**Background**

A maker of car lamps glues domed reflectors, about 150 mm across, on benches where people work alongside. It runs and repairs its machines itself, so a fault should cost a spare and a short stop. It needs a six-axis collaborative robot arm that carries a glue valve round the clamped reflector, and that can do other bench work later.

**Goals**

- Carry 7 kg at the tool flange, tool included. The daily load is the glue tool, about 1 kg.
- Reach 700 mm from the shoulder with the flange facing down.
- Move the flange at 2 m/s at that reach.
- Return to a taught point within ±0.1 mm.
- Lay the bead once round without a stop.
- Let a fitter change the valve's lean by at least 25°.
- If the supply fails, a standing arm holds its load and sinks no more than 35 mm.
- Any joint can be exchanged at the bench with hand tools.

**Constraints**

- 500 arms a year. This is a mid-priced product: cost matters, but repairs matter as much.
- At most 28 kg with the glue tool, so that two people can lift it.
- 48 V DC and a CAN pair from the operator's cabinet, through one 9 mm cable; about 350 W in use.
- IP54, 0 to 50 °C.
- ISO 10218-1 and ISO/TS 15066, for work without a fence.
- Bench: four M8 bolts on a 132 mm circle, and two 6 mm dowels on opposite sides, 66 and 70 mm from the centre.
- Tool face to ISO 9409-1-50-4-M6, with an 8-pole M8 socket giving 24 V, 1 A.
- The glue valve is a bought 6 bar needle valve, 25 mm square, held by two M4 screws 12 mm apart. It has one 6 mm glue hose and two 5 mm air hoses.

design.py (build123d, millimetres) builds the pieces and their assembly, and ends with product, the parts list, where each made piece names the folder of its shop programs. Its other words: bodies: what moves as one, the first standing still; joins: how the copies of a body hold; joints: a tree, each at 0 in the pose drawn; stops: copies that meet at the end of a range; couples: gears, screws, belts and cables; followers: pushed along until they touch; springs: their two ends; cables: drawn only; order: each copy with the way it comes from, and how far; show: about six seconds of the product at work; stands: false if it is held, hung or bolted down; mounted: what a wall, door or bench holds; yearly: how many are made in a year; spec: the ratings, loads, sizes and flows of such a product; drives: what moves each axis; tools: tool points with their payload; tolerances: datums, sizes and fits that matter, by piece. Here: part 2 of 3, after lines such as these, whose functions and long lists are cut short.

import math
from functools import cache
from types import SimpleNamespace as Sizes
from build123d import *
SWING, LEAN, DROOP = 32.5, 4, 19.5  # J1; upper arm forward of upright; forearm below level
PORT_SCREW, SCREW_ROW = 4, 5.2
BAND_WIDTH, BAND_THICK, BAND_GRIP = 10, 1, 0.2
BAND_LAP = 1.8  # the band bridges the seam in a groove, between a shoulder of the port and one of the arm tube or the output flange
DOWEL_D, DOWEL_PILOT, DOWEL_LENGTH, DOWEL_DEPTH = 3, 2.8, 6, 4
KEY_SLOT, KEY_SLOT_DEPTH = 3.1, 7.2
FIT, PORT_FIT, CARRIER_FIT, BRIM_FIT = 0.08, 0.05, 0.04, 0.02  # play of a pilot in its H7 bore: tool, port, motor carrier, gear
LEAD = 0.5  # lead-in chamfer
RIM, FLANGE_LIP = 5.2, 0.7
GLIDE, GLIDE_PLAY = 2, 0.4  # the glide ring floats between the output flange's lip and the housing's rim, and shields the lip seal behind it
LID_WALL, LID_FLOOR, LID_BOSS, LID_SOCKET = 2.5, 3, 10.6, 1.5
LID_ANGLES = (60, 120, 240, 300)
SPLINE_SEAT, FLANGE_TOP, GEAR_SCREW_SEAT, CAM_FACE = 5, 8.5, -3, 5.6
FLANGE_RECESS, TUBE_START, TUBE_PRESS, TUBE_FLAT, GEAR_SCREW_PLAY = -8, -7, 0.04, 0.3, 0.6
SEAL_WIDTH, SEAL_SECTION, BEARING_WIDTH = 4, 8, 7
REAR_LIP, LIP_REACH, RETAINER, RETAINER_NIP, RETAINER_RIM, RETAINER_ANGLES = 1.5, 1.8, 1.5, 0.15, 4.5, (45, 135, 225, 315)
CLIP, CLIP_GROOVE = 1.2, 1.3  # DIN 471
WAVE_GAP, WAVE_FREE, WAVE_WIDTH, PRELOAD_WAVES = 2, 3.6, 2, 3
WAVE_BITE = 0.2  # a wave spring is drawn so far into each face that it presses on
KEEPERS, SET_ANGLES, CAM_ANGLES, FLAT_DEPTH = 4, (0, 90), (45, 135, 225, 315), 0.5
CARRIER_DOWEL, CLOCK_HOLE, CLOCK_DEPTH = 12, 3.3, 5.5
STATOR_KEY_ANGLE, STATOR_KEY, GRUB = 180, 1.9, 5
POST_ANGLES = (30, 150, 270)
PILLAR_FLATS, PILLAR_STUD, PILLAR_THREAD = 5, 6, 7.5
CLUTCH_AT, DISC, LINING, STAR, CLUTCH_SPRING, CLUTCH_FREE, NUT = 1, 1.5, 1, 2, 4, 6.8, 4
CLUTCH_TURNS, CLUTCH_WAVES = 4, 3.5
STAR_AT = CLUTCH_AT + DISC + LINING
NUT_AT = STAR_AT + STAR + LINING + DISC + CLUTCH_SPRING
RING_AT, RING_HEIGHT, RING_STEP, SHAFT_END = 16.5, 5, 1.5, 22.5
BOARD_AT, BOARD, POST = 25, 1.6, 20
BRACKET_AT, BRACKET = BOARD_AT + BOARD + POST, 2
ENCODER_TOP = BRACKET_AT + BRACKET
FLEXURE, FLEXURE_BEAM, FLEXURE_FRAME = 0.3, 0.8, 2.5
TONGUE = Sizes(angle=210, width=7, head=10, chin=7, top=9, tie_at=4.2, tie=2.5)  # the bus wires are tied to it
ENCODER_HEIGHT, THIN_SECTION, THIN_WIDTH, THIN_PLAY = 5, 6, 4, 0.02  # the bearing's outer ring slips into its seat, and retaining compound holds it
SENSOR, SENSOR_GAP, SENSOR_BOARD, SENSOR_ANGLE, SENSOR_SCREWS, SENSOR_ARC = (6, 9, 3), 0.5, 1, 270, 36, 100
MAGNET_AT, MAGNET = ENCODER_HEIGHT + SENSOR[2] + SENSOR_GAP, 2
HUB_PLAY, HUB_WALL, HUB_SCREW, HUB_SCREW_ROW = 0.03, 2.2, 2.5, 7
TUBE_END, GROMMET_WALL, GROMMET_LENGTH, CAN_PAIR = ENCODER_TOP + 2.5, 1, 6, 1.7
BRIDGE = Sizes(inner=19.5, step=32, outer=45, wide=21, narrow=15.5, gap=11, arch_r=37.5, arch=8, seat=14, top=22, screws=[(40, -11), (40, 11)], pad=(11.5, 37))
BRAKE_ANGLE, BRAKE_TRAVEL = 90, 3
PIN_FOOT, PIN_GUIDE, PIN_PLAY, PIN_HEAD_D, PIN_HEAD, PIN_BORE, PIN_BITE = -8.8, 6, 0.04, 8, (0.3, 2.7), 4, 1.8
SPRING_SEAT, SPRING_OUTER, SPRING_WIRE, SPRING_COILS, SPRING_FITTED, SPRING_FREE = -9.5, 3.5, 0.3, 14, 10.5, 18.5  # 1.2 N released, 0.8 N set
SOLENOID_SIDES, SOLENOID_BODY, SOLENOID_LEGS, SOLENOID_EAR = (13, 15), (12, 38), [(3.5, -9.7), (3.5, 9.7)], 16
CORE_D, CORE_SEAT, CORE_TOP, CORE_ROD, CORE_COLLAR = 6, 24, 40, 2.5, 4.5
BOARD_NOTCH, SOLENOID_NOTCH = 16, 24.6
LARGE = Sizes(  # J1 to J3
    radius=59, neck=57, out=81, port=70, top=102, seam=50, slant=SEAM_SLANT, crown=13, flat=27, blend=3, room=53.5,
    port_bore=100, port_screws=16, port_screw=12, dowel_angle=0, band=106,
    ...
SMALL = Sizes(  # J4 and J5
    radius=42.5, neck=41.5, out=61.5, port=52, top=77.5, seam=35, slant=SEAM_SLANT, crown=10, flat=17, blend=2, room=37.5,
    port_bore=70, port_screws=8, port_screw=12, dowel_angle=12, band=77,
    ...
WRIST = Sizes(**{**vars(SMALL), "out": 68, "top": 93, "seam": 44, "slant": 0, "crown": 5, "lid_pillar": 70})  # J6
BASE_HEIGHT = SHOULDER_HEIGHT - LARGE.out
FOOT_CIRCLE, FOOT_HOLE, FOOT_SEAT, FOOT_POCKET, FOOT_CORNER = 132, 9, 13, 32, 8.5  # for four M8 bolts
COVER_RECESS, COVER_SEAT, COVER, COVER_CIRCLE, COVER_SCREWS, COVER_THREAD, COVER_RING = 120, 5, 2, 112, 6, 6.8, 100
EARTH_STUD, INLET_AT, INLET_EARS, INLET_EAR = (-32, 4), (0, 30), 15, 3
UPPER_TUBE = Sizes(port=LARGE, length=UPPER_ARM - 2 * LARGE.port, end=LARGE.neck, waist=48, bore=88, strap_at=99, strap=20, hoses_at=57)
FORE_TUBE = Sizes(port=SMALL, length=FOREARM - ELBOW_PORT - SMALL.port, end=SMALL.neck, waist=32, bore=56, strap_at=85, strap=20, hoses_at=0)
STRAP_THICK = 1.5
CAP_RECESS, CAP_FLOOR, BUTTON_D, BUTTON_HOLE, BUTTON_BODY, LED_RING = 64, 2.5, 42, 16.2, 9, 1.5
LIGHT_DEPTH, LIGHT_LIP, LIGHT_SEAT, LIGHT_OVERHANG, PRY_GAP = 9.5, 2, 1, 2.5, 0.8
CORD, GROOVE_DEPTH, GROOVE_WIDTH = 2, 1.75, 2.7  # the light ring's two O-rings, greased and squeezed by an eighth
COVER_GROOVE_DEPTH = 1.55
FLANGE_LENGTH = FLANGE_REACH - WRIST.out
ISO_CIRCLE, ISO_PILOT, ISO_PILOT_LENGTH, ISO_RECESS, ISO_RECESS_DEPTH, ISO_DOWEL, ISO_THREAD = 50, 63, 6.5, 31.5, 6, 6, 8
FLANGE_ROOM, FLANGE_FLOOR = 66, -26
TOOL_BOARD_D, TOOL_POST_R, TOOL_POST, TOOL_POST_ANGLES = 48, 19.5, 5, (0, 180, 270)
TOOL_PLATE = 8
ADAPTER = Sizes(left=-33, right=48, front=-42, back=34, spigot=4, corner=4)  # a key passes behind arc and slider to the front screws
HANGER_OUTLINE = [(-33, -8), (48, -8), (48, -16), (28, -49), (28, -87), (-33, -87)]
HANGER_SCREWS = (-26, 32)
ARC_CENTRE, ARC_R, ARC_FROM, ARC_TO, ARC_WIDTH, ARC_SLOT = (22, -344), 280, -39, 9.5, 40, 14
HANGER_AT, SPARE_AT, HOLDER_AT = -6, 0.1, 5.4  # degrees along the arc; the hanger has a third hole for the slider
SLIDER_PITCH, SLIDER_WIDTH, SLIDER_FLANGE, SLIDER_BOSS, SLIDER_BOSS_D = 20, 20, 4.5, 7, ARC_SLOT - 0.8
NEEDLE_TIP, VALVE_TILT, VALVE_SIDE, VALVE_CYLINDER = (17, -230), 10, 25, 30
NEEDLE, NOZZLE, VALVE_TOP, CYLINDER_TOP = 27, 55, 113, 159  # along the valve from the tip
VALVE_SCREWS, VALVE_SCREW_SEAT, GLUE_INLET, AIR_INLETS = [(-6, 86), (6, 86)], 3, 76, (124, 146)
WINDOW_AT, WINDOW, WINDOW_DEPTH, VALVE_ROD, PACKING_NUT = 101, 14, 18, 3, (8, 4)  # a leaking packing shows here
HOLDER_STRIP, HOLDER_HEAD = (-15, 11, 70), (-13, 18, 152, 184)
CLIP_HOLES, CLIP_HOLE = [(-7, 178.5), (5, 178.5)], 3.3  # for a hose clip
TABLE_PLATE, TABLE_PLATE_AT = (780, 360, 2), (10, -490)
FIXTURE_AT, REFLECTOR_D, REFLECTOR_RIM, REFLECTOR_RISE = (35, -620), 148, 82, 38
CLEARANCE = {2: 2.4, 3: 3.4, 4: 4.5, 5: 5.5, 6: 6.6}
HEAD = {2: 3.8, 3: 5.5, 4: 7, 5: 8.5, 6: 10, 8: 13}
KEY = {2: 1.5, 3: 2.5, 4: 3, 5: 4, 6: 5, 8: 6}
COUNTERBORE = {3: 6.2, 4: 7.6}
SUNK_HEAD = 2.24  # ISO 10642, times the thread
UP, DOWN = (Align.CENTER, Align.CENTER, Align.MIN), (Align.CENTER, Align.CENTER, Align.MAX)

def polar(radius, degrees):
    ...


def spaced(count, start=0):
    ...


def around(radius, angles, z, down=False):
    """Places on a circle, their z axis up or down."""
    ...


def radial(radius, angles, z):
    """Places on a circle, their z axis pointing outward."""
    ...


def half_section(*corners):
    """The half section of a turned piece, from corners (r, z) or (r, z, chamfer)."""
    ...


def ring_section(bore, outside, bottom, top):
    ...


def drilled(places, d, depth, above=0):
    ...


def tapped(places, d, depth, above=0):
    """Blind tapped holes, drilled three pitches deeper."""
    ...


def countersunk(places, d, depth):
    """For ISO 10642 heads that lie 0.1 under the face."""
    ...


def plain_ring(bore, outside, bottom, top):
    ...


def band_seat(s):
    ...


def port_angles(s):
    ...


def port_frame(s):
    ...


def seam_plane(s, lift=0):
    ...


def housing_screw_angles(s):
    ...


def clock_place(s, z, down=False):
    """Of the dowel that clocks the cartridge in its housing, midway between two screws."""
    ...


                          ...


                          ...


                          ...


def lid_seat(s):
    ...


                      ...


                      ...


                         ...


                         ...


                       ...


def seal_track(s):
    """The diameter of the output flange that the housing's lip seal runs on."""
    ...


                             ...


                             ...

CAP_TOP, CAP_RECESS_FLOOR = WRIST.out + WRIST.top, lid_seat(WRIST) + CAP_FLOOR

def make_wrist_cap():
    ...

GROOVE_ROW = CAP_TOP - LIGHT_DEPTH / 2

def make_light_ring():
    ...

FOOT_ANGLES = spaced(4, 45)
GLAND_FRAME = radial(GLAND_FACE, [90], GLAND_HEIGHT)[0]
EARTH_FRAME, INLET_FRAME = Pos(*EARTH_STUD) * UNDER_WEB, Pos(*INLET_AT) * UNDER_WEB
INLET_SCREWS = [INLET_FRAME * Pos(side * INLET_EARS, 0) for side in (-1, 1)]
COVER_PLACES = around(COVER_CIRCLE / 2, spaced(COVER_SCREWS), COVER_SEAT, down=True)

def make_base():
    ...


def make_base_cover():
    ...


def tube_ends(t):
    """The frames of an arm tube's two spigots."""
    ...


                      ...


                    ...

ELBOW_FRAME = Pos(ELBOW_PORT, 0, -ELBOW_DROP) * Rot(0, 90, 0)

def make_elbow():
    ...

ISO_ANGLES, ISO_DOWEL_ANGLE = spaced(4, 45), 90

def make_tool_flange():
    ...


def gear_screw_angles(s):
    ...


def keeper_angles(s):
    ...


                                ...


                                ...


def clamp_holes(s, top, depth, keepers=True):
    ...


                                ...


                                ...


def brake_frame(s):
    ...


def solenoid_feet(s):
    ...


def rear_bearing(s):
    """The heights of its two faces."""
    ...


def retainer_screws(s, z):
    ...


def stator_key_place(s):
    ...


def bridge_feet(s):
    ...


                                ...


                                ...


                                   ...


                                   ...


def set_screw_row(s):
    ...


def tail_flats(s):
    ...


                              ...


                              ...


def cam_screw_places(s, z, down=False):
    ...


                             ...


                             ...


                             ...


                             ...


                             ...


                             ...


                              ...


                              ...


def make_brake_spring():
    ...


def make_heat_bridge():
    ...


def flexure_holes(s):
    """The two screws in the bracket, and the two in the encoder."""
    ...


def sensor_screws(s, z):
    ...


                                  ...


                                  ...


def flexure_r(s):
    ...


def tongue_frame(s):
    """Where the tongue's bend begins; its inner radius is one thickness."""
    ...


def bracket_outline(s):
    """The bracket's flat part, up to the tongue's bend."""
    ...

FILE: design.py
def tongue_outline():
    """The tongue's upright part; x is the height over the bracket's underside."""
    t = TONGUE
    side = [(2 * BRACKET, t.width / 2), (t.chin, t.width / 2), (t.chin, t.head / 2), (t.top, t.head / 2)]
    with BuildSketch() as tongue:
        Polygon(*[(x, -y) for x, y in side], *side[::-1], align=None)
        fillet(tongue.vertices().group_by(Axis.X)[-1], 1)
    return tongue.sketch


def encoder_bracket(s):
    at = tongue_frame(s)
    with BuildPart() as part:
        extrude(bracket_outline(s), BRACKET)
        with BuildSketch(Plane(at * Pos(0, 0, BRACKET / 2) * Rot(0, 90, 0))):
            Rectangle(BRACKET, TONGUE.width)
        revolve(axis=Axis(at * Pos(0, 0, 2 * BRACKET) * Rot(90, 0, 0)), revolution_arc=90)
        extrude(tongue_outline().moved(at * Pos(2 * BRACKET, 0) * Rot(0, -90, 0)), BRACKET)
        drilled([Pos(*p, BRACKET) for p in flexure_holes(s)[0]], 2, BRACKET)
    return part.part


def make_large_encoder_bracket(): return encoder_bracket(LARGE)
def make_small_encoder_bracket(): return encoder_bracket(SMALL)


def encoder_flexure(s):
    """A frame with two pairs of tangent beams, square to each other: stiff about the axis, soft along and across it."""
    holes, middle = [p for two in flexure_holes(s) for p in two], flexure_r(s) - FLEXURE_FRAME / 2
    with BuildPart() as part:
        with BuildSketch():
            Circle(flexure_r(s))
            Circle(flexure_r(s) - FLEXURE_FRAME, mode=Mode.SUBTRACT)
            for x, y in holes:
                beam = math.sqrt(middle ** 2 - x ** 2 - y ** 2)
                with Locations(Pos(x, y) * Rot(0, 0, math.degrees(math.atan2(y, x)))):
                    Circle(2.2)
                    Rectangle(FLEXURE_BEAM, beam, align=(Align.CENTER, Align.MIN))
                    Circle(CLEARANCE[2] / 2, mode=Mode.SUBTRACT)
        extrude(amount=FLEXURE)
    return part.part


def make_large_encoder_flexure(): return encoder_flexure(LARGE)
def make_small_encoder_flexure(): return encoder_flexure(SMALL)


def board_notch_r(s):
    return s.pillar_r - 3


def drive_board(s):
    with BuildPart() as part:
        with BuildSketch():
            Circle(s.room - 2)
            Circle(s.board_hole / 2, mode=Mode.SUBTRACT)
            with Locations((board_notch_r(s) + 15, 0)):
                RectangleRounded(30, BOARD_NOTCH, 1.5, mode=Mode.SUBTRACT)
            with Locations(polar(s.pin_r - SOLENOID_SIDES[0] / 2 - 0.4 + 15, BRAKE_ANGLE)):
                RectangleRounded(SOLENOID_NOTCH, 30, 1, mode=Mode.SUBTRACT)
        extrude(amount=BOARD)
        drilled(around(s.pillar_r, LID_ANGLES, BOARD), 6.6, BOARD)
        drilled(around(s.pillar_r, POST_ANGLES, BOARD), 3.2, BOARD)
    return part.part


def make_large_drive_board(): return drive_board(LARGE)
def make_small_drive_board(): return drive_board(SMALL)


def make_tool_board():
    with BuildPart() as part:
        Cylinder(TOOL_BOARD_D / 2, BOARD, align=UP)
        drilled(around(TOOL_POST_R, TOOL_POST_ANGLES, BOARD), 3.2, BOARD)
    return part.part


# ================================================================ glue tool; its upright plates lie flat in their own x and y
HANGER_FRAME = Pos(0, ADAPTER.front + TOOL_PLATE, 0) * Rot(90, 0, 0)
ARC_FRAME = HANGER_FRAME * Pos(0, 0, -TOOL_PLATE)
HOLDER_FRAME = HANGER_FRAME * Pos(*NEEDLE_TIP) * Rot(0, 0, -VALVE_TILT)
VALVE_FRAME = HOLDER_FRAME * Pos(0, 0, TOOL_PLATE + VALVE_SIDE / 2) * Rot(-90, 0, 0)  # z from the needle's tip up the valve


def on_arc(degrees):
    return Pos(*ARC_CENTRE) * Rot(0, 0, -degrees) * Pos(0, ARC_R)


def slider_screws(degrees):
    return [on_arc(degrees) * Pos(side * SLIDER_PITCH / 2, -SLIDER_PITCH ** 2 / 8 / ARC_R) for side in (-1, 1)]


HANGER_TOP_HOLES = [(x, ADAPTER.front + TOOL_PLATE / 2) for x in HANGER_SCREWS]
HANGER_HOLES = [(p.position.X, p.position.Y) for p in (*slider_screws(HANGER_AT), on_arc(SPARE_AT))]
HOLDER_HOLES = [tuple((HOLDER_FRAME.inverse() * HANGER_FRAME * p).position)[:2] for p in slider_screws(HOLDER_AT)]


def make_tool_adapter():
    a = ADAPTER
    with BuildPart() as part:
        with BuildSketch() as plate:
            with Locations(((a.left + a.right) / 2, (a.front + a.back) / 2)):
                Rectangle(a.right - a.left, a.back - a.front)
            fillet(plate.vertices().group_by(Axis.Y)[-1], a.corner)
        extrude(amount=-TOOL_PLATE)
        revolve(half_section((0, 0), ((ISO_RECESS - FIT) / 2, 0), ((ISO_RECESS - FIT) / 2, a.spigot, LEAD), (0, a.spigot)), Axis.Z)
        drilled(around(ISO_CIRCLE / 2, ISO_ANGLES, 0), CLEARANCE[6], TOOL_PLATE)
        drilled(around(ISO_CIRCLE / 2, [ISO_DOWEL_ANGLE], 0), ISO_DOWEL, TOOL_PLATE)
        drilled([Pos(*p) for p in HANGER_TOP_HOLES], CLEARANCE[4], TOOL_PLATE)
    return part.part


def make_hanger_plate():
    with BuildPart() as part:
        with BuildSketch() as plate:
            Polygon(*HANGER_OUTLINE[::-1], align=None)
            fillet(plate.vertices().filter_by(lambda v: v.Y < -TOOL_PLATE - 1), 6)
        extrude(amount=TOOL_PLATE)
        drilled([Pos(*p, TOOL_PLATE) for p in HANGER_HOLES], 5, TOOL_PLATE)
        tapped([Pos(x, -TOOL_PLATE, TOOL_PLATE / 2) * Rot(-90, 0, 0) for x in HANGER_SCREWS], 4, 9)
    return part.part


def make_arc_plate():
    with BuildPart() as part:
        with BuildSketch():
            with BuildLine(mode=Mode.PRIVATE) as middle:
                CenterArc(ARC_CENTRE, ARC_R, 90 - ARC_TO, ARC_TO - ARC_FROM)
            SlotArc(middle.wire(), ARC_WIDTH)
            SlotArc(middle.wire(), ARC_SLOT, mode=Mode.SUBTRACT)
        extrude(amount=TOOL_PLATE)
    return part.part


def make_slider():
    """Its two screws draw it against the back of the arc plate, where a key reaches them with the valve in place."""
    bosses = [Pos(side * SLIDER_PITCH / 2, 0) for side in (-1, 1)]
    with BuildPart() as part:
        with BuildSketch():
            SlotCenterToCenter(SLIDER_PITCH, SLIDER_WIDTH)
        extrude(amount=-SLIDER_FLANGE)
        with Locations(*bosses):
            Cylinder(SLIDER_BOSS_D / 2, SLIDER_BOSS, align=UP)
        countersunk([p * Pos(0, 0, -SLIDER_FLANGE) * Rot(180, 0, 0) for p in bosses], 5, SLIDER_BOSS + SLIDER_FLANGE)
    return part.part


def make_valve_holder():
    (left, right, foot), (head_left, head_right, chin, top) = HOLDER_STRIP, HOLDER_HEAD
    with BuildPart() as part:
        with BuildSketch() as plate:
            Polygon((left, foot), (right, foot), (right, chin - 12), (head_right, chin), (head_right, top), (head_left, top), (head_left, chin - 22), (left, chin - 32), align=None)
            fillet(plate.vertices(), 5.5)
        extrude(amount=TOOL_PLATE)
        drilled([Pos(*p, TOOL_PLATE) for p in HOLDER_HOLES], 5, TOOL_PLATE)
        drilled([Pos(*p, TOOL_PLATE) for p in VALVE_SCREWS], 4, TOOL_PLATE)
        drilled([Pos(*p, TOOL_PLATE) for p in CLIP_HOLES], CLIP_HOLE, TOOL_PLATE)
    return part.part


# ================================================================ bought pieces
def hex_socket(key, top, depth):
    with BuildSketch(Plane.XY.offset(top)) as hexagon:
        RegularPolygon(key / 2, 6, major_radius=False)
    extrude(hexagon.sketch, -depth, mode=Mode.SUBTRACT)


@cache
def make_cap_screw(d, length):
    with BuildPart() as part:
        revolve(half_section((0, -length), (d / 2, -length, d / 10), (d / 2, 0), (HEAD[d] / 2, 0), (HEAD[d] / 2, d, d / 10), (0, d)), Axis.Z)
        hex_socket(KEY[d], d, 0.55 * d)
    return part.part


@cache
def make_foot_bolt():
    """ISO 4762 M8 x 25, down to the bench's face; the 12 of thread in the bench are left out"""
    with BuildPart() as part:
        add(make_cap_screw(8, 25))
        split(bisect_by=Plane.XY.offset(-FOOT_SEAT), keep=Keep.TOP)
    return part.part


@cache
def make_sunk_screw(d, length):
    with BuildPart() as part:
        revolve(half_section((0, -length), (d / 2, -length, d / 10), (d / 2, (1 - SUNK_HEAD) * d / 2), (SUNK_HEAD * d / 2, 0), (0, 0)), Axis.Z)
        hex_socket(0.63 * d, 0, 0.44 * d)
    return part.part


@cache
def make_set_screw(d, length):
    with BuildPart() as part:
        revolve(half_section((0, -length), (d / 2, -length, 0.12 * d), (d / 2, 0), (0, 0)), Axis.Z)
        hex_socket(d / 2, 0, 0.39 * length)
    return part.part


@cache
def make_dowel(d, length):
    with BuildPart() as part:
        revolve(half_section((0, 0), (d / 2, 0, d / 10), (d / 2, length, d / 10), (0, length)), Axis.Z)
    return part.part


@cache
def make_button_screw(length):
    with BuildPart() as part:
        revolve(half_section((0, -length), (1.5, -length, 0.36), (1.5, 0), (2.85, 0), (2.85, 0.25), (2.6, 0.66), (1.15, 1.65), (0, 1.65)), Axis.Z)  # ISO 7380, M3
        hex_socket(1.9, 1.65, 1.1)
    return part.part


def make_o_ring(bore):
    with BuildPart() as part:
        Torus((bore + CORD) / 2, CORD / 2)
    return part.part


def make_band(s):
    """A flat rubber band, drawn as it lies in its groove, stretched by a twentieth."""
    return plain_ring(2 * (band_seat(s) - BAND_GRIP), 2 * s.neck, -BAND_WIDTH, BAND_LAP)


def make_grommet(s):
    """Its sleeve is 0.3 larger than the cable tube's bore."""
    sleeve, bore, flange = s.tube / 2 - 0.85, s.tube / 2 - 1 - GROMMET_WALL, s.tube / 2 + 1.5
    with BuildPart() as part:
        revolve(half_section((bore, -GROMMET_WALL, LEAD), (flange, -GROMMET_WALL), (flange, 0), (sleeve, 0), (sleeve, GROMMET_LENGTH, LEAD), (bore, GROMMET_LENGTH)), Axis.Z)
    return part.part


def wire_sizes(s):
    return s.wire, s.wire, CAN_PAIR


def wire_lane(s, k):
    return (1 - k) * (s.wire + 0.8)


def make_wire_clamp(s):
    """A grommet that grips the three bus wires; the slits that they are laid in by stay shut"""
    sleeve, flange = s.tube / 2 - 0.85, s.tube / 2 + 1.5
    with BuildPart() as part:
        revolve(half_section((0, -GROMMET_WALL), (flange, -GROMMET_WALL), (flange, 0), (sleeve, 0), (sleeve, GROMMET_LENGTH, LEAD), (0, GROMMET_LENGTH)), Axis.Z)
        for k, d in enumerate(wire_sizes(s)):
            drilled([Pos(0, wire_lane(s, k), GROMMET_LENGTH)], d, GROMMET_LENGTH + GROMMET_WALL)
    return part.part


def make_cable_tie(s):
    loop = BRACKET + s.wire
    with BuildPart() as part:
        with BuildSketch():
            with Locations((BRACKET + loop / 2, 0)):
                RectangleRounded(loop + 2, TONGUE.width + 2, 1)
                with Locations((0, -TONGUE.width / 2 - 1.5)):
                    Rectangle(4, 3)
                Rectangle(loop, TONGUE.width, mode=Mode.SUBTRACT)
        extrude(amount=TONGUE.tie)
    return part.part


def make_gap_pad():
    with BuildPart() as part:
        Box(*BRIDGE.pad, BOARD_AT - BRIDGE.top, align=UP)
    return part.part


def hexagon_prism(flats, bottom, top):
    with BuildSketch(Plane.XY.offset(bottom)) as hexagon:
        RegularPolygon(flats / 2, 6, major_radius=False)
    extrude(hexagon.sketch, top - bottom)


def pillar_thread(length):
    return min(7, length - 0.5)


@cache
def make_pillar(length):
    with BuildPart() as part:
        hexagon_prism(PILLAR_FLATS, 0, length)
        Cylinder(1.5, PILLAR_STUD, align=DOWN)
        drilled([Pos(0, 0, length)], 3, pillar_thread(length))
    return part.part


def ball_track(bore, outside, width, play):
    r, z, ridge = bore / 2 + 0.16 * (outside - bore) + play, width / 2, (outside - bore) / 8
    return [(r, 0), (r, z - ridge), (r + ridge, z), (r, z + ridge), (r, width)]


def make_bearing_inner(bore, outside, width):
    with BuildPart() as part:
        revolve(half_section((bore / 2, 0, 0.3), *ball_track(bore, outside, width, 0), (bore / 2, width, 0.3)), Axis.Z)
    return part.part


def make_bearing_outer(bore, outside, width):
    with BuildPart() as part:
        revolve(half_section((outside / 2, 0, 0.3), (outside / 2, width, 0.3), *ball_track(bore, outside, width, 0.06)[::-1]), Axis.Z)
    return part.part


def shaft_bearing(s):
    return s.journal, s.bearing_d, BEARING_WIDTH


def thin_bearing(s):
    return s.tube, s.tube + THIN_SECTION, THIN_WIDTH


def make_shaft_clip(s):
    """DIN 471, its back drawn of even width"""
    bore = s.clip_groove / 2
    with BuildPart() as part:
        with BuildSketch():
            Circle(bore + 2.2)
            with PolarLocations(bore + 2, 2, -13, 52):
                Circle(2)
                Circle(1, mode=Mode.SUBTRACT)
            Circle(bore, mode=Mode.SUBTRACT)
            Rectangle(s.journal, 1.6, align=(Align.MIN, Align.CENTER), mode=Mode.SUBTRACT)
        extrude(amount=CLIP)
    return part.part


def waved_strip(bore, outside, strip, rise, angles):
    inner, outer = (Edge.make_spline([(*polar(d / 2, a), rise(a) - WAVE_BITE) for a in angles]) for d in (bore, outside))
    with BuildPart() as part:
        add(Solid.extrude(Face.make_surface_from_curves(inner, outer), (0, 0, strip)))
    return part.part


def make_preload_spring(s):
    outside = s.bearing_d - 0.4
    rise = lambda a: (WAVE_GAP + 2 * WAVE_BITE - s.preload_strip) * (1 + math.cos(math.radians(PRELOAD_WAVES * a))) / 2
    return waved_strip(outside - 2 * WAVE_WIDTH, outside, s.preload_strip, rise, range(35, 386, 5))


def make_clutch_spring(s):
    """With half a wave over, each turn's troughs lie on the crests of the turn below."""
    strip, height = s.clutch_strip, CLUTCH_SPRING + 2 * WAVE_BITE
    pitch = (height - 2 * strip) / (CLUTCH_TURNS - 1)

    def rise(a):
        low, high = max(0, strip + pitch * (a / 360 - 1) + 0.05), min(height - strip, pitch * a / 360)
        return low + (high - low) * (1 - math.cos(math.radians(CLUTCH_WAVES * a))) / 2
    return waved_strip(s.tail + 0.6, s.tail + 6, strip, rise, range(10, 360 * CLUTCH_TURNS - 30, 10))


def make_lip_seal(shaft):
    lip, case = shaft / 2 - 0.15, (shaft + SEAL_SECTION) / 2 + 0.1
    with BuildPart() as part:
        revolve(half_section((lip + 0.6, 0), (case, 0), (case, SEAL_WIDTH), (case - 1, SEAL_WIDTH), (case - 1, 1), (lip + 1.4, 1), (lip + 1.2, 3.4), (lip + 0.4, 3.4), (lip, 2.6)), Axis.Z)
    return part.part


def make_stator(s):
    bore, outer, low, high = s.gap_d / 2, s.stator_d / 2, s.stack_from, s.stack_from + s.stack
    with BuildPart() as part:
        revolve(half_section((bore, low), (bore + 1, low), (bore + 1, low - s.winding, 1.5), (outer - 2, low - s.winding, 1.5), (outer - 2, low), (outer, low),
                             (outer, high), (outer - 2, high), (outer - 2, high + s.winding, 1.5), (bore + 1, high + s.winding, 1.5), (bore + 1, high), (bore, high)), Axis.Z)
        with Locations(stator_key_place(s)[0] * Pos(0, 0, -GRUB)):
            Box(s.stack, KEY_SLOT, GRUB, align=UP, mode=Mode.SUBTRACT)
    return part.part


def make_rotor(s):
    return plain_ring(s.journal + 3, s.gap_d - 1, s.stack_from - 1, s.stack_from + s.stack + 1)


def cam_screw_seat(s):
    return CAM_FACE + s.cam_thread + 0.4


def make_wave_generator(s):
    """The cam is oval by a hundredth, and drawn round"""
    cam, recess = s.cam_d / 2, s.cam_flange / 2 + 0.5
    with BuildPart() as part:
        revolve(half_section((s.nose / 2, cam_screw_seat(s)), (recess, cam_screw_seat(s)), (recess, CAM_FACE), (cam, CAM_FACE, 0.3), (cam, s.spline_top, 0.3), (s.nose / 2, s.spline_top, 0.3)), Axis.Z)
        drilled(cam_screw_places(s, s.spline_top), CLEARANCE[s.cam_thread], s.spline_top - cam_screw_seat(s))
    return part.part


def make_flexspline(s):
    cup, teeth, brim = s.cam_d / 2 + 0.05, s.spline_top + 0.5, s.gear_d / 2 - 0.15
    with BuildPart() as part:
        revolve(half_section((cup, SPLINE_SEAT + 0.5), (cup + 0.8, SPLINE_SEAT + 0.5), (cup + 0.8, teeth), (cup + 0.4, teeth + 1), (cup + 0.4, s.race_top), (brim, s.race_top),
                             (brim, s.brim_top), (s.carrier_d / 2, s.brim_top), (s.carrier_d / 2, s.race_top + 0.4), (cup, s.race_top + 0.4)), Axis.Z)
        clamp_holes(s, s.brim_top, s.brim_top - s.race_top)
    return part.part


def make_circular_spline(s):
    teeth, outer, pilot = s.cam_d / 2 + 0.9, s.spline_d / 2 - 0.01, s.race_bore / 2 - 0.01
    with BuildPart() as part:
        revolve(half_section((teeth, SPLINE_SEAT), (outer, SPLINE_SEAT, 0.3), (outer, s.spline_top), (pilot, s.spline_top), (pilot, s.spline_top + 2, 0.3), (teeth, s.spline_top + 2)), Axis.Z)
        drilled(around(s.spline_circle / 2, gear_screw_angles(s), s.spline_top), CLEARANCE[s.screw], s.spline_top - SPLINE_SEAT)
    return part.part


def roller_track(s, play):
    r, z, depth, step = s.race_pitch / 2 + play, s.race_top - 4.5, 0.7 * s.roller, s.spline_top + race_thread(s) + 1 + play
    return [(s.race_split / 2 + play, step), (r, step), (r, z - depth), (r + depth, z), (r, z + depth)]


def race_thread(s):
    return s.gear_screw + GEAR_SCREW_SEAT - s.spline_top + 1


def make_race_inner(s):
    r, top = s.race_split / 2, s.race_top - 0.8
    with BuildPart() as part:
        revolve(half_section((s.race_bore / 2, s.spline_top), (r, s.spline_top), *roller_track(s, 0), (s.race_pitch / 2, top), (s.race_bore / 2, top)), Axis.Z)
        drilled(around(s.spline_circle / 2, gear_screw_angles(s), s.spline_top, down=True), s.screw, race_thread(s))
    return part.part


def make_race_outer(s):
    r, rim, low = s.race_split / 2 + 0.04, s.gear_d / 2 - 0.01, s.spline_top + 1
    with BuildPart() as part:
        revolve(half_section((r, low), (rim, low), (rim, s.race_top, 0.3), (s.race_pitch / 2 + 0.04, s.race_top), *roller_track(s, 0.04)[::-1]), Axis.Z)
        clamp_holes(s, s.race_top, s.race_top - low)
    return part.part


def make_clutch_nut(s):
    with BuildPart() as part:
        hexagon_prism(s.nut, 0, NUT)
        drilled([Pos(0, 0, NUT)], s.tail, NUT)
    return part.part


def ring_screw_place(s):
    return radial(tail_flats(s) / 2 + GRUB, [0], RING_HEIGHT / 2)[0]


def make_motor_encoder_ring(s):
    with BuildPart() as part:
        revolve(ring_section(s.tail - RING_STEP, s.tail + 14, 0, RING_HEIGHT), Axis.Z)
        drilled([ring_screw_place(s)], 3, GRUB, above=4)
    return part.part


def hub_screw_place(s):
    return radial(s.tube / 2 - TUBE_FLAT + HUB_SCREW, [0], -HUB_SCREW_ROW)[0]


def make_output_encoder_ring(s):
    """Its boss lies against the inner ring of the encoder's bearing, and so sets the read head's gap."""
    bore, hub, boss, neck, low = (s.tube + HUB_PLAY) / 2, s.tube / 2 + HUB_WALL, s.tube / 2 + 0.85, -ENCODER_HEIGHT - 0.4, -MAGNET_AT - MAGNET
    with BuildPart() as part:
        revolve(half_section((bore, low, 0.3), (s.magnet_d / 2, low), (s.magnet_d / 2, -MAGNET_AT), (hub, -MAGNET_AT), (hub, neck), (boss, neck),
                             (boss, -ENCODER_HEIGHT), (bore, -ENCODER_HEIGHT)), Axis.Z)
        drilled([hub_screw_place(s)], 2, HUB_SCREW + 0.5)
    return part.part


def make_output_read_head(s):
    """An arc of board, with its sensor over the ring's two tracks."""
    inner, outer = s.encoder_d / 2 - 4, s.magnet_d / 2 + 1
    with BuildPart() as part:
        revolve(ring_section(2 * inner, 2 * outer, -SENSOR_BOARD, 0).moved(Rot(0, 0, SENSOR_ANGLE - SENSOR_ARC / 2)), Axis.Z, SENSOR_ARC)
        with Locations(Rot(0, 0, SENSOR_ANGLE) * Pos(outer - SENSOR[0] / 2 - 0.1, 0)):
            Box(*SENSOR, align=DOWN)
        drilled(sensor_screws(s, -SENSOR_BOARD), CLEARANCE[2], SENSOR_BOARD)
    return part.part


def make_read_head():
    with BuildPart() as part:
        Box(*SENSOR[:2], BOARD_AT - RING_AT - RING_HEIGHT - SENSOR_GAP, align=DOWN)
    return part.part


def make_solenoid_frame():
    """Its cone pole is drawn flat"""
    low, high = SOLENOID_BODY
    with BuildPart() as part:
        with Locations((0, 0, low)):
            Box(*SOLENOID_SIDES, high - low, align=UP)
        with BuildSketch(Plane.XY.offset(SOLENOID_EAR)):
            SlotCenterPoint((SOLENOID_LEGS[0][0], 0), SOLENOID_LEGS[0], 4.2)
        extrude(amount=-2)
        with Locations(*SOLENOID_LEGS):
            Cylinder(2.1, SOLENOID_EAR, align=UP)
        drilled([Pos(*leg, SOLENOID_EAR) for leg in SOLENOID_LEGS], CLEARANCE[2], SOLENOID_EAR)
        drilled([Pos(0, 0, high)], CORE_D + 0.1, high - CORE_SEAT)
        drilled([Pos(0, 0, high)], CORE_ROD + 0.1, high - low)
    return part.part


def make_solenoid_core():
    core, rod, collar, stop = CORE_D / 2, CORE_ROD / 2, CORE_COLLAR / 2, SOLENOID_BODY[0] - BRAKE_TRAVEL
    with BuildPart() as part:
        revolve(half_section((0, PIN_HEAD[1]), (rod, PIN_HEAD[1], 0.3), (rod, stop - 1), (collar, stop - 1), (collar, stop), (rod, stop), (rod, CORE_SEAT),
                             (core, CORE_SEAT), (core, CORE_TOP, 0.4), (0, CORE_TOP)), Axis.Z)
    return part.part


def make_led_ring():
    with BuildPart() as part:
        revolve(ring_section(BUTTON_D + 2, CAP_RECESS - 4, 0, LED_RING), Axis.Z)
        drilled(around(WRIST.pillar_r, LID_ANGLES, LED_RING), 3.2, LED_RING)
    return part.part


def make_pause_button():
    top = CAP_TOP + LIGHT_LIP - CAP_RECESS_FLOOR
    with BuildPart() as part:
        revolve(half_section((0, -BUTTON_BODY), (8, -BUTTON_BODY), (8, 0), (BUTTON_D / 2, 0), (BUTTON_D / 2, top, 0.5), (0, top)), Axis.Z)
    return part.part


def make_button_nut():
    with BuildPart() as part:
        hexagon_prism(19, -3, 0)
        drilled([Location()], 16, 3)
    return part.part


def make_teach_button():
    with BuildPart() as part:
        revolve(half_section((0, -10), (6, -10), (6, 0), (7, 0), (7, 1.8, 0.6), (4.6, 1.8), (4.6, 1.2), (4.2, 1.2), (4.2, 2.2, 0.4), (0, 2.2)), Axis.Z)
    return part.part


def make_tool_socket():
    with BuildPart() as part:
        revolve(half_section((0, -10), (5, -10), (5, 0), (6.2, 0), (6.2, 2.5, 0.5), (4, 2.5), (4, -3), (2.8, -3), (2.8, 1.5), (0, 1.5)), Axis.Z)
        drilled(around(1.9, spaced(7), 1.5) + [Pos(0, 0, 1.5)], 0.7, 4)
    return part.part


def make_gland():
    with BuildPart() as part:
        hexagon_prism(19, 0, 3.5)
        revolve(half_section((0, -8), (8, -8), (8, 0), (7.6, 0), (7.6, 5.5), (10.6, 5.5), (10.6, 19), (10, 20.1), (7.6, 25), (0, 25)), Axis.Z)
        drilled([Pos(0, 0, 25)], 9, 33)
    return part.part


def make_earth_lug():
    with BuildPart() as part:
        with BuildSketch():
            Circle(4)
            with Locations((7, 0)):
                Rectangle(10, 4)
            Circle(2.15, mode=Mode.SUBTRACT)
        extrude(amount=1)
    return part.part


def make_inlet_plug():
    with BuildPart() as part:
        Box(22, 20, 17, align=UP)
        with BuildSketch():
            SlotCenterToCenter(2 * INLET_EARS, 7)
        extrude(amount=INLET_EAR)
        drilled([Pos(side * INLET_EARS, 0, INLET_EAR) for side in (-1, 1)], CLEARANCE[3], INLET_EAR)
    return part.part


HOSES = [(6, "#2f86b8 plastic"), (5, "black rubber"), (5, "black rubber")]  # glue; air to open, air to shut


def strapped_hoses(t):
    """Where the three hoses lie on an arm tube, under its strap."""
    return [polar(t.waist + 0.6 + d / 2, t.hoses_at + k * math.degrees(6.2 / t.waist)) for k, (d, _) in zip((-1, 0, 1), HOSES)]


def make_strap(t):
    def loop(more):
        with BuildSketch(Plane.XY.offset(t.strap_at - t.strap / 2)) as hull:
            Circle(t.waist + 0.15 + more)
            with Locations(polar(t.waist - 3.2, t.hoses_at)):
                Circle(13.5 + more)
            make_hull()
        return hull.sketch
    with BuildPart() as part:
        extrude(loop(STRAP_THICK), t.strap, dir=(0, 0, 1))
        extrude(loop(0), t.strap, dir=(0, 0, 1), mode=Mode.SUBTRACT)
    return part.part


VALVE_SEATS = [Pos(x, VALVE_SCREW_SEAT - VALVE_SIDE / 2, z) * Rot(90, 0, 0) for x, z in VALVE_SCREWS]
GLUE_FRAME = Pos(-VALVE_SIDE / 2, 0, GLUE_INLET) * Rot(0, -90, 0)
AIR_FRAMES = [Pos(-VALVE_CYLINDER / 2, y, z) * Rot(0, -90, 0) for y, z in zip((-7, 4), AIR_INLETS)]
GLUE_REACH, GLUE_BEND, AIR_REACH, GLUE_WAY, AIR_WAY, NEEDLE_BORE = 24, 50, 6, 2.5, 2, 0.8


def make_valve_body():
    with BuildPart() as part:
        with BuildSketch(Plane.XY.offset(NOZZLE)):
            RectangleRounded(VALVE_SIDE, VALVE_SIDE, 2)
        extrude(amount=VALVE_TOP - NOZZLE)
        revolve(half_section((0, NEEDLE - 6), (2.02, NEEDLE - 6, 0.3), (2.02, NEEDLE), (4.5, NEEDLE, 1), (4.5, NEEDLE + 14), (3.5, NEEDLE + 14), (3.5, NOZZLE), (0, NOZZLE)), Axis.Z)
        with Locations((0, (WINDOW_DEPTH - VALVE_SIDE) / 2, WINDOW_AT)):
            Box(WINDOW, WINDOW_DEPTH, WINDOW, mode=Mode.SUBTRACT)
        with Locations((0, 0, WINDOW_AT)):
            Cylinder(VALVE_ROD / 2, WINDOW)
        hexagon_prism(PACKING_NUT[0], WINDOW_AT - WINDOW / 2, WINDOW_AT - WINDOW / 2 + PACKING_NUT[1])
        drilled(VALVE_SEATS, CLEARANCE[4], VALVE_SIDE)
        drilled(VALVE_SEATS, COUNTERBORE[4], 0, above=VALVE_SCREW_SEAT)
        drilled([Pos(0, 0, VALVE_TOP)], 8, 4)
        drilled([GLUE_FRAME], 8, 6.5)
        drilled([GLUE_FRAME], GLUE_WAY, VALVE_SIDE / 2)
        drilled([Pos(0, 0, GLUE_INLET + GLUE_WAY)], GLUE_WAY, GLUE_INLET)
    return part.part


def make_valve_cylinder():
    with BuildPart() as part:
        with BuildSketch(Plane.XY.offset(VALVE_TOP)):
            with Locations((0, (VALVE_SIDE - VALVE_CYLINDER) / 2 - 0.2)):
                RectangleRounded(VALVE_CYLINDER, VALVE_CYLINDER, 3)
        extrude(amount=CYLINDER_TOP - VALVE_TOP)
        with Locations((0, 0, VALVE_TOP)):
            Cylinder(4, 3.5, align=DOWN)
        drilled(AIR_FRAMES, 5, 5)
        drilled([Pos(0, 0, CYLINDER_TOP)], 6, 8)
    return part.part


def make_stroke_knob():
    with BuildPart() as part:
        revolve(half_section((0, CYLINDER_TOP - 6), (3, CYLINDER_TOP - 6), (3, CYLINDER_TOP), (5, CYLINDER_TOP), (5, CYLINDER_TOP + 3), (8, CYLINDER_TOP + 3), (8, CYLINDER_TOP + 12, 1), (0, CYLINDER_TOP + 12)), Axis.Z)
    return part.part


def make_needle():
    with BuildPart() as part:
        revolve(half_section((NEEDLE_BORE / 2, 0), (0.7, 0), (3.2, NEEDLE - 2), (3.8, NEEDLE - 2), (3.8, NEEDLE), (2, NEEDLE), (2, NEEDLE - 7)), Axis.Z)
    return part.part


GLUE_MOUTH = Pos(0, 0, GLUE_REACH) * Rot(0, GLUE_BEND, 0) * Pos(0, 0, 13)
AIR_MOUTH = Pos(0, 0, AIR_REACH) * Rot(0, 90, 0) * Pos(0, 0, 14)


def make_glue_fitting():
    with BuildPart() as part:
        Cylinder(4, 6, align=DOWN)
        hexagon_prism(14, 0, 10)
        Cylinder(6, GLUE_REACH, align=UP)
        with Locations((0, 0, GLUE_REACH)):
            Sphere(6.5)
        with Locations(GLUE_MOUTH):
            Cylinder(5.5, 13, align=DOWN)
        drilled([GLUE_MOUTH], HOSES[0][0], 8)
        drilled([GLUE_MOUTH], GLUE_WAY + 0.5, 13)
        drilled([Pos(0, 0, GLUE_REACH + 1)], GLUE_WAY, GLUE_REACH + 7)
    return part.part


def make_air_fitting():
    with BuildPart() as part:
        Cylinder(2.5, 4, align=DOWN)
        Cylinder(4.8, AIR_REACH + 5, align=UP)
        with Locations(AIR_MOUTH):
            Cylinder(4.4, 14, align=DOWN)
        drilled([AIR_MOUTH], HOSES[1][0], 7)
        drilled([AIR_MOUTH], AIR_WAY + 0.5, 15.5)
        drilled([Pos(0, 0, AIR_REACH)], AIR_WAY, AIR_REACH + 4)
    return part.part


def make_table_plate():
    length, width, thick = TABLE_PLATE
    with BuildPart() as part:
        Box(length, width, thick, align=UP)
        with GridLocations(length - 60, width - 80, 2, 2):
            Hole(3.3)
    return part.part


def make_fixture():
    seat = REFLECTOR_RIM - TABLE_PLATE[2] - REFLECTOR_RISE + 6
    with BuildPart() as part:
        Box(128, 60, seat - 8, align=UP)
        with Locations((0, -12, 0)):
            Cylinder(34, seat - 10, align=UP)
        Cylinder(22, seat, align=UP)
        Box(254, 40, 24, align=UP)
        with BuildSketch(Plane.XZ):
            Polygon((68, 24), (98, 24), (98, 36), (104, 36), (104, 42), (96, 42), (96, 76), (REFLECTOR_D / 2, 83), (REFLECTOR_D / 2, 74), (82, 66), (82, 42), (68, 42), align=None)
            mirror(about=Plane.YZ)
        extrude(amount=12, both=True)
    return part.part


def make_reflector():
    r, foot = REFLECTOR_D / 2, 6 - REFLECTOR_RISE
    with BuildPart() as part:
        with BuildSketch(Plane.XZ):
            with BuildLine():
                RadiusArc((0, REFLECTOR_RISE), (r, 2), 94)
                Line((r, 2), (r, -2))
                RadiusArc((r, -2), (22, foot), 100)
                Polyline((22, foot), (0, foot), (0, REFLECTOR_RISE))
            make_face()
        revolve(axis=Axis.Z)
    return part.part

# ================================================================ the chain
def joint(number, size, housed, driven, frame=None, output=None, angle=0):
    """A joint from its housing's frame or its output's; housed and driven are their bodies."""
    frame, output = (frame, frame * Rot(0, 0, angle)) if frame else (output * Rot(0, 0, angle), output)
    return Sizes(n=number, name=f"J{number}", s=size, large=size is LARGE, frame=frame, output=output, housed=housed, driven=driven)


J1 = joint(1, LARGE, "column", "base", output=Pos(0, 0, BASE_HEIGHT), angle=180 + SWING)
J2 = joint(2, LARGE, "upper arm", "column", output=J1.frame * port_frame(LARGE), angle=180 - LEAN)
UPPER_FRAME = J2.frame * port_frame(LARGE)
J3 = joint(3, LARGE, "upper arm", "forearm", frame=UPPER_FRAME * tube_ends(UPPER_TUBE)[1] * port_frame(LARGE).inverse(), angle=90 + LEAN - DROOP)
FORE_FRAME = J3.output * ELBOW_FRAME
J4 = joint(4, SMALL, "forearm", "wrist 1", frame=FORE_FRAME * tube_ends(FORE_TUBE)[1] * port_frame(SMALL).inverse(), angle=180 - DROOP)
J5 = joint(5, SMALL, "wrist 1", "wrist 2", frame=J4.output * port_frame(SMALL).inverse(), angle=90)
J6 = joint(6, WRIST, "wrist 2", "flange", frame=J5.output * port_frame(WRIST).inverse(), angle=-90 - SWING)
JOINTS = [J1, J2, J3, J4, J5, J6]
TOOL = J6.output * Pos(0, 0, -FLANGE_LENGTH)
VALVE = TOOL * VALVE_FRAME
# each port: its frame, its body and its band
LARGE_PORTS = [(J1.output, "base", "Base band-1"), (J2.output, "column", "Large joint band-1"), (UPPER_FRAME, "upper arm", "Upper arm band-1"),
               (J3.frame * port_frame(LARGE), "upper arm", "Upper arm band-2"), (J3.output, "forearm", "Large joint band-2")]
SMALL_PORTS = [(FORE_FRAME, "forearm", "Forearm band-1"), (J4.frame * port_frame(SMALL), "forearm", "Forearm band-2"), (J4.output, "wrist 1", "Small joint band-1"),
               (J5.output, "wrist 2", "Small joint band-2"), (J6.output, "flange", "Flange band-1")]
READ_HEAD_ANGLE = 180
SHARED = ("carrier dowel", "stator screw", "retainer screw", "ring screw", "brake spring", "brake pin", "solenoid frame", "solenoid core", "solenoid screw", "heat bridge", "bridge screw", "gap pad",
          "board pillar", "bracket post", "bracket screw", "flexure screw", "hub screw", "sensor screw", "lid screw", "read head")
ON_OUTPUT = ("output flange", "nose seal", "cable tube", "circular spline", "output bearing inner ring", "gear screw", "grommet", "wire clamp",
             "output encoder ring", "hub screw", "encoder bearing inner ring")
ON_ROTOR = ("motor shaft", "rotor", "shaft bearing inner ring", "shaft clip", "cam flange", "set screw", "wave generator", "cam screw",
            "clutch disc", "brake lining", "brake wave spring", "clutch nut", "motor encoder ring", "ring screw")
ALONE = ("brake star", "brake pin", "solenoid core")


def seats(s):
    """Where each piece of a joint sits in the joint's frame, or in its output's."""
    here, over = [Location()], lambda *heights: [Pos(0, 0, s.back + h) for h in heights]
    (low, high), heads = rear_bearing(s), s.spline_top + 1
    bearings = [Pos(0, 0, s.front + WAVE_GAP), Pos(0, 0, low)]
    return {
        **dict.fromkeys(("housing", "lid", "output flange", "cable tube", "circular spline", "output bearing inner ring", "output bearing outer ring", "flexspline",
                         "wave generator", "cam flange", "bearing plate", "motor carrier", "stator", "rotor", "motor shaft"), here),
        "gasket": [seam_plane(s).location],
        "glide ring": [Pos(0, 0, (BAND_LAP + FLANGE_LIP + RIM - GLIDE) / 2)],
        "output seal": [Pos(0, 0, RIM + SEAL_WIDTH) * Rot(180, 0, 0)],
        "nose seal": [Pos(0, 0, SPLINE_SEAT - SEAL_WIDTH)],
        "shaft seal": [Pos(0, 0, s.front - 1) * Rot(180, 0, 0)],
        "shaft bearing inner ring": bearings,
        "shaft bearing outer ring": bearings,
        "bearing wave spring": [Pos(0, 0, s.front)],
        **dict.fromkeys(("bearing retainer", "shaft clip"), [Pos(0, 0, high)]),
        "retainer screw": retainer_screws(s, high + RETAINER),
        "gear screw": around(s.spline_circle / 2, gear_screw_angles(s), GEAR_SCREW_SEAT, down=True),
        "housing screw": around(s.gear_circle / 2, housing_screw_angles(s), heads, down=True),
        "keeper screw": around(s.gear_circle / 2, keeper_angles(s), heads, down=True),
        "carrier dowel": clock_place(s, s.plate_top),
        "stator screw": stator_key_place(s),
        "set screw": radial(s.nose / 2 - FLAT_DEPTH + s.set_screw, SET_ANGLES, set_screw_row(s)),
        "cam screw": cam_screw_places(s, cam_screw_seat(s), down=True),
        "clutch disc": over(CLUTCH_AT, STAR_AT + STAR + LINING),
        "brake lining": over(STAR_AT - LINING, STAR_AT + STAR),
        "brake star": over(STAR_AT),
        "brake wave spring": over(NUT_AT - CLUTCH_SPRING),
        "clutch nut": over(NUT_AT),
        "motor encoder ring": over(RING_AT),
        "ring screw": [Pos(0, 0, s.back + RING_AT) * ring_screw_place(s)],
        "heat bridge": over(0) if s is LARGE else [],
        "bridge screw": [p * Pos(0, 0, BRIDGE.seat) for p in bridge_feet(s)],
        "gap pad": [Pos((BRIDGE.inner + BRIDGE.step) / 2, 0, s.back + BRIDGE.top)] if s is LARGE else [],
        "brake spring": [brake_frame(s) * Pos(0, 0, SPRING_SEAT)],
        **dict.fromkeys(("brake pin", "solenoid frame", "solenoid core"), [brake_frame(s)]),
        "solenoid screw": [p * Pos(0, 0, SOLENOID_EAR) for p in solenoid_feet(s)],
        "board pillar": around(s.pillar_r, POST_ANGLES, s.back),
        "lid pillar": around(s.pillar_r, LID_ANGLES, s.back),
        "drive board": over(BOARD_AT),
        "read head": around(s.tail / 2 + 4.5, [READ_HEAD_ANGLE], s.back + BOARD_AT),
        "bracket post": around(s.pillar_r, POST_ANGLES, s.back + BOARD_AT + BOARD),
        "encoder bracket": over(BRACKET_AT),
        "bracket screw": around(s.pillar_r, POST_ANGLES, s.back + ENCODER_TOP),
        **dict.fromkeys(("output encoder ring", "encoder carrier", "encoder flexure"), over(ENCODER_TOP)),
        **dict.fromkeys(("encoder bearing inner ring", "encoder bearing outer ring", "output read head"), over(ENCODER_TOP - ENCODER_HEIGHT)),
        "sensor screw": sensor_screws(s, s.back + ENCODER_TOP - ENCODER_HEIGHT - SENSOR_BOARD),
        "flexure screw": [Pos(*p, s.back + ENCODER_TOP + FLEXURE) for pair in flexure_holes(s) for p in pair],
        "hub screw": [Pos(0, 0, s.back + ENCODER_TOP) * hub_screw_place(s)],
        "grommet": [Pos(0, 0, s.back + TUBE_END) * Rot(180, 0, 0)],
        "wire clamp": [Pos(0, 0, FLANGE_RECESS)],
        "cable tie": [Pos(0, 0, s.back + BRACKET_AT + TONGUE.tie_at) * tongue_frame(s)],
        "lid screw": around(s.pillar_r, LID_ANGLES, CAP_RECESS_FLOOR + LED_RING if s is WRIST else lid_seat(s) + LID_FLOOR)}


def fitted(kind, piece, joints):
    return [(j.output if kind in ON_OUTPUT else j.frame) * place * piece for j in joints for place in seats(j.s)[kind]]


def port_screws(s, ports):
    return [frame * p for frame, _, _ in ports for p in radial(band_seat(s) - 0.1, port_angles(s), -SCREW_ROW)]


def port_dowels(s, ports):
    return [frame * radial(s.port_bore / 2 - DOWEL_DEPTH, [s.dowel_angle], -SCREW_ROW)[0] for frame, _, _ in ports]


BIG, LITTLE = JOINTS[:3], JOINTS[3:]
TOOL_BOARD_AT = FLANGE_FLOOR + TOOL_POST

if __name__ == "__main__":
    large_band, small_band, slider = make_band(LARGE), make_band(SMALL), make_slider()
    assembly = Compound(children=[
        make_base(),  # Base-1
        GLAND_FRAME * make_gland(),  # Cable gland-1
        EARTH_FRAME * Rot(0, 0, 180) * make_earth_lug(),  # Earth lug-1
        EARTH_FRAME * Pos(0, 0, 1) * make_cap_screw(4, 6),  # Earth screw-1
        INLET_FRAME * make_inlet_plug(),  # Inlet plug-1
        *[p * Pos(0, 0, INLET_EAR) * make_cap_screw(3, 8) for p in INLET_SCREWS],  # Inlet screw
        Pos(0, 0, COVER_SEAT + COVER_GROOVE_DEPTH / 2) * make_o_ring(COVER_RING),  # Cover O-ring-1
        Pos(0, 0, COVER_SEAT - COVER) * make_base_cover(),  # Base cover-1
        *[p * Pos(0, 0, COVER) * make_button_screw(8) for p in COVER_PLACES],  # Cover screw
        *[p * make_foot_bolt() for p in around(FOOT_CIRCLE / 2, FOOT_ANGLES, FOOT_SEAT)],  # Foot bolt
        UPPER_FRAME * make_upper_arm(),  # Upper arm-1
        J3.output * make_elbow(),  # Elbow-1
        FORE_FRAME * make_forearm(),  # Forearm-1
        J6.output * make_tool_flange(),  # Tool flange-1
        *fitted("housing", make_large_housing(), BIG),  # Large housing
        *fitted("housing", make_small_housing(), [J4, J5]),  # Small housing
        J6.frame * make_wrist_housing(),  # Wrist housing-1
        *fitted("lid", make_large_lid(), BIG),  # Large lid
        *fitted("lid", make_small_lid(), [J4, J5]),  # Small lid
        J6.frame * make_wrist_cap(),  # Wrist cap-1
        *fitted("gasket", make_large_gasket(), BIG),  # Large gasket
        *fitted("gasket", make_small_gasket(), [J4, J5]),  # Small gasket
        *fitted("gasket", make_cap_gasket(), [J6]),  # Cap gasket
        *fitted("lid pillar", make_pillar(LARGE.lid_pillar), BIG + [J6]),  # Long lid pillar
        *fitted("lid pillar", make_pillar(SMALL.lid_pillar), [J4, J5]),  # Short lid pillar
        J6.frame * make_light_ring(),  # Light ring-1
        J6.frame * Pos(0, 0, GROOVE_ROW) * make_o_ring(CAP_RECESS - 2 * CORD),  # Outer O-ring-1
        J6.frame * Pos(0, 0, GROOVE_ROW) * make_o_ring(BUTTON_D),  # Inner O-ring-1
        J6.frame * Pos(0, 0, CAP_RECESS_FLOOR) * make_led_ring(),  # LED ring-1
        J6.frame * Pos(0, 0, CAP_RECESS_FLOOR) * make_pause_button(),  # Pause button-1
        J6.frame * Pos(0, 0, lid_seat(WRIST) - LID_SOCKET) * make_button_nut(),  # Button nut-1
        J1.output * large_band,  # Base band-1
        *[j.output * large_band for j in (J2, J3)],  # Large joint band
        *[UPPER_FRAME * end * large_band for end in tube_ends(UPPER_TUBE)],  # Upper arm band
        *[FORE_FRAME * end * small_band for end in tube_ends(FORE_TUBE)],  # Forearm band
        *[j.output * small_band for j in (J4, J5)],  # Small joint band
        J6.output * small_band,  # Flange band-1
        *[p * make_sunk_screw(PORT_SCREW, LARGE.port_screw) for p in port_screws(LARGE, LARGE_PORTS)],  # Large port screw
        *[p * make_sunk_screw(PORT_SCREW, SMALL.port_screw) for p in port_screws(SMALL, SMALL_PORTS)],  # Small port screw
        *[p * make_dowel(DOWEL_D, DOWEL_LENGTH) for p in port_dowels(LARGE, LARGE_PORTS)],  # Large port dowel
        *[p * make_dowel(DOWEL_D, DOWEL_LENGTH) for p in port_dowels(SMALL, SMALL_PORTS)],  # Small port dowel
        *fitted("glide ring", make_large_glide_ring(), BIG),  # Large glide ring
        *fitted("output flange", make_large_output_flange(), BIG),  # Large output flange
        *fitted("cable tube", make_large_cable_tube(), BIG),  # Large cable tube
        *fitted("grommet", make_grommet(LARGE), BIG),  # Large grommet
        *fitted("wire clamp", make_wire_clamp(LARGE), BIG),  # Large wire clamp
        *fitted("cable tie", make_cable_tie(LARGE), BIG),  # Large cable tie
        *fitted("output seal", make_lip_seal(seal_track(LARGE)), BIG),  # Large output seal
        *fitted("nose seal", make_lip_seal(LARGE.nose), BIG),  # Large nose seal
        *fitted("shaft seal", make_lip_seal(LARGE.journal), BIG),  # Large shaft seal
        *fitted("circular spline", make_circular_spline(LARGE), BIG),  # Large circular spline
        *fitted("flexspline", make_flexspline(LARGE), BIG),  # Large flexspline
        *fitted("wave generator", make_wave_generator(LARGE), BIG),  # Large wave generator
        *fitted("output bearing inner ring", make_race_inner(LARGE), BIG),  # Large output bearing inner ring
        *fitted("output bearing outer ring", make_race_outer(LARGE), BIG),  # Large output bearing outer ring
        *fitted("bearing plate", make_large_bearing_plate(), BIG),  # Large bearing plate
        *fitted("motor carrier", make_large_motor_carrier(), BIG),  # Large motor carrier
        *fitted("stator", make_stator(LARGE), BIG),  # Large stator
        *fitted("rotor", make_rotor(LARGE), BIG),  # Large rotor
        *fitted("motor shaft", make_large_motor_shaft(), BIG),  # Large motor shaft
        *fitted("cam flange", make_large_cam_flange(), BIG),  # Large cam flange
        *fitted("shaft bearing inner ring", make_bearing_inner(*shaft_bearing(LARGE)), BIG),  # Large shaft bearing inner ring
        *fitted("shaft bearing outer ring", make_bearing_outer(*shaft_bearing(LARGE)), BIG),  # Large shaft bearing outer ring
        *fitted("bearing wave spring", make_preload_spring(LARGE), BIG),  # Large bearing wave spring
        *fitted("bearing retainer", make_large_bearing_retainer(), BIG),  # Large bearing retainer
        *fitted("shaft clip", make_shaft_clip(LARGE), BIG),  # Large shaft clip
        *fitted("clutch disc", make_large_clutch_disc(), BIG),  # Large clutch disc
        *fitted("brake lining", plain_ring(LARGE.tail + 0.4, LARGE.lining, 0, LINING), BIG),  # Large brake lining
        *fitted("brake star", make_large_brake_star(), BIG),  # Large brake star
        *fitted("brake wave spring", make_clutch_spring(LARGE), BIG),  # Large brake wave spring
        *fitted("clutch nut", make_clutch_nut(LARGE), BIG),  # Large clutch nut
        *fitted("motor encoder ring", make_motor_encoder_ring(LARGE), BIG),  # Large motor encoder ring
        *fitted("drive board", make_large_drive_board(), BIG),  # Large drive board
        *fitted("encoder bracket", make_large_encoder_bracket(), BIG),  # Large encoder bracket
        *fitted("encoder flexure", make_large_encoder_flexure(), BIG),  # Large encoder flexure
        *fitted("encoder carrier", make_large_encoder_carrier(), BIG),  # Large encoder carrier
        *fitted("encoder bearing inner ring", make_bearing_inner(*thin_bearing(LARGE)), BIG),  # Large encoder bearing inner ring
        *fitted("encoder bearing outer ring", make_bearing_outer(*thin_bearing(LARGE)), BIG),  # Large encoder bearing outer ring
        *fitted("output read head", make_output_read_head(LARGE), BIG),  # Large output read head
        *fitted("output encoder ring", make_output_encoder_ring(LARGE), BIG),  # Large output encoder ring
        *fitted("gear screw", make_cap_screw(LARGE.screw, LARGE.gear_screw), BIG),  # Large gear screw
        *fitted("housing screw", make_cap_screw(LARGE.screw, LARGE.housing_screw), BIG),  # Large housing screw
        *fitted("keeper screw", make_cap_screw(3, LARGE.keeper), BIG),  # Large keeper screw
        *fitted("set screw", make_set_screw(LARGE.screw, LARGE.set_screw), BIG),  # Large set screw
        *fitted("cam screw", make_cap_screw(LARGE.cam_thread, LARGE.cam_screw), BIG),  # Large cam screw
        *fitted("glide ring", make_small_glide_ring(), LITTLE),  # Small glide ring
        *fitted("output flange", make_small_output_flange(), LITTLE),  # Small output flange
        *fitted("cable tube", make_small_cable_tube(), LITTLE),  # Small cable tube
        *fitted("grommet", make_grommet(SMALL), LITTLE),  # Small grommet
        *fitted("wire clamp", make_wire_clamp(SMALL), LITTLE),  # Small wire clamp
        *fitted("cable tie", make_cable_tie(SMALL), LITTLE),  # Small cable tie
        *fitted("output seal", make_lip_seal(seal_track(SMALL)), LITTLE),  # Small output seal
        *fitted("nose seal", make_lip_seal(SMALL.nose), LITTLE),  # Small nose seal
        *fitted("shaft seal", make_lip_seal(SMALL.journal), LITTLE),  # Small shaft seal
        *fitted("circular spline", make_circular_spline(SMALL), LITTLE),  # Small circular spline
        *fitted("flexspline", make_flexspline(SMALL), LITTLE),  # Small flexspline
        *fitted("wave generator", make_wave_generator(SMALL), LITTLE),  # Small wave generator
        *fitted("output bearing inner ring", make_race_inner(SMALL), LITTLE),  # Small output bearing inner ring
        *fitted("output bearing outer ring", make_race_outer(SMALL), LITTLE),  # Small output bearing outer ring
        *fitted("bearing plate", make_small_bearing_plate(), LITTLE),  # Small bearing plate
        *fitted("motor carrier", make_small_motor_carrier(), LITTLE),  # Small motor carrier
        *fitted("stator", make_stator(SMALL), LITTLE),  # Small stator
        *fitted("rotor", make_rotor(SMALL), LITTLE),  # Small rotor
        *fitted("motor shaft", make_small_motor_shaft(), LITTLE),  # Small motor shaft
        *fitted("cam flange", make_small_cam_flange(), LITTLE),  # Small cam flange
        *fitted("shaft bearing inner ring", make_bearing_inner(*shaft_bearing(SMALL)), LITTLE),  # Small shaft bearing inner ring
        *fitted("shaft bearing outer ring", make_bearing_outer(*shaft_bearing(SMALL)), LITTLE),  # Small shaft bearing outer ring
        *fitted("bearing wave spring", make_preload_spring(SMALL), LITTLE),  # Small bearing wave spring
        *fitted("bearing retainer", make_small_bearing_retainer(), LITTLE),  # Small bearing retainer
        *fitted("shaft clip", make_shaft_clip(SMALL), LITTLE),  # Small shaft clip
        *fitted("clutch disc", make_small_clutch_disc(), LITTLE),  # Small clutch disc
        *fitted("brake lining", plain_ring(SMALL.tail + 0.4, SMALL.lining, 0, LINING), LITTLE),  # Small brake lining
        *fitted("brake star", make_small_brake_star(), LITTLE),  # Small brake star
        *fitted("brake wave spring", make_clutch_spring(SMALL), LITTLE),  # Small brake wave spring
        *fitted("clutch nut", make_clutch_nut(SMALL), LITTLE),  # Small clutch nut
        *fitted("motor encoder ring", make_motor_encoder_ring(SMALL), LITTLE),  # Small motor encoder ring
        *fitted("drive board", make_small_drive_board(), LITTLE),  # Small drive board
        *fitted("encoder bracket", make_small_encoder_bracket(), LITTLE),  # Small encoder bracket
        *fitted("encoder flexure", make_small_encoder_flexure(), LITTLE),  # Small encoder flexure
        *fitted("encoder carrier", make_small_encoder_carrier(), LITTLE),  # Small encoder carrier
        *fitted("encoder bearing inner ring", make_bearing_inner(*thin_bearing(SMALL)), LITTLE),  # Small encoder bearing inner ring
        *fitted("encoder bearing outer ring", make_bearing_outer(*thin_bearing(SMALL)), LITTLE),  # Small encoder bearing outer ring
        *fitted("output read head", make_output_read_head(SMALL), LITTLE),  # Small output read head
        *fitted("output encoder ring", make_output_encoder_ring(SMALL), LITTLE),  # Small output encoder ring
        *fitted("gear screw", make_cap_screw(SMALL.screw, SMALL.gear_screw), LITTLE),  # Small gear screw
        *fitted("housing screw", make_cap_screw(SMALL.screw, SMALL.housing_screw), LITTLE),  # Small housing screw
        *fitted("keeper screw", make_cap_screw(3, SMALL.keeper), LITTLE),  # Small keeper screw
        *fitted("set screw", make_set_screw(SMALL.screw, SMALL.set_screw), LITTLE),  # Small set screw
        *fitted("cam screw", make_cap_screw(SMALL.cam_thread, SMALL.cam_screw), LITTLE),  # Small cam screw
        *fitted("carrier dowel", make_dowel(DOWEL_D, CARRIER_DOWEL), JOINTS),  # Carrier dowel
        *fitted("stator screw", make_set_screw(3, GRUB), JOINTS),  # Stator screw
        *fitted("retainer screw", make_cap_screw(2, 6), JOINTS),  # Retainer screw
        *fitted("ring screw", make_set_screw(3, GRUB), JOINTS),  # Ring screw
        *fitted("heat bridge", make_heat_bridge(), BIG),  # Heat bridge
        *fitted("bridge screw", make_cap_screw(3, 20), BIG),  # Bridge screw
        *fitted("gap pad", make_gap_pad(), BIG),  # Gap pad
        *fitted("brake spring", make_brake_spring(), JOINTS),  # Brake spring
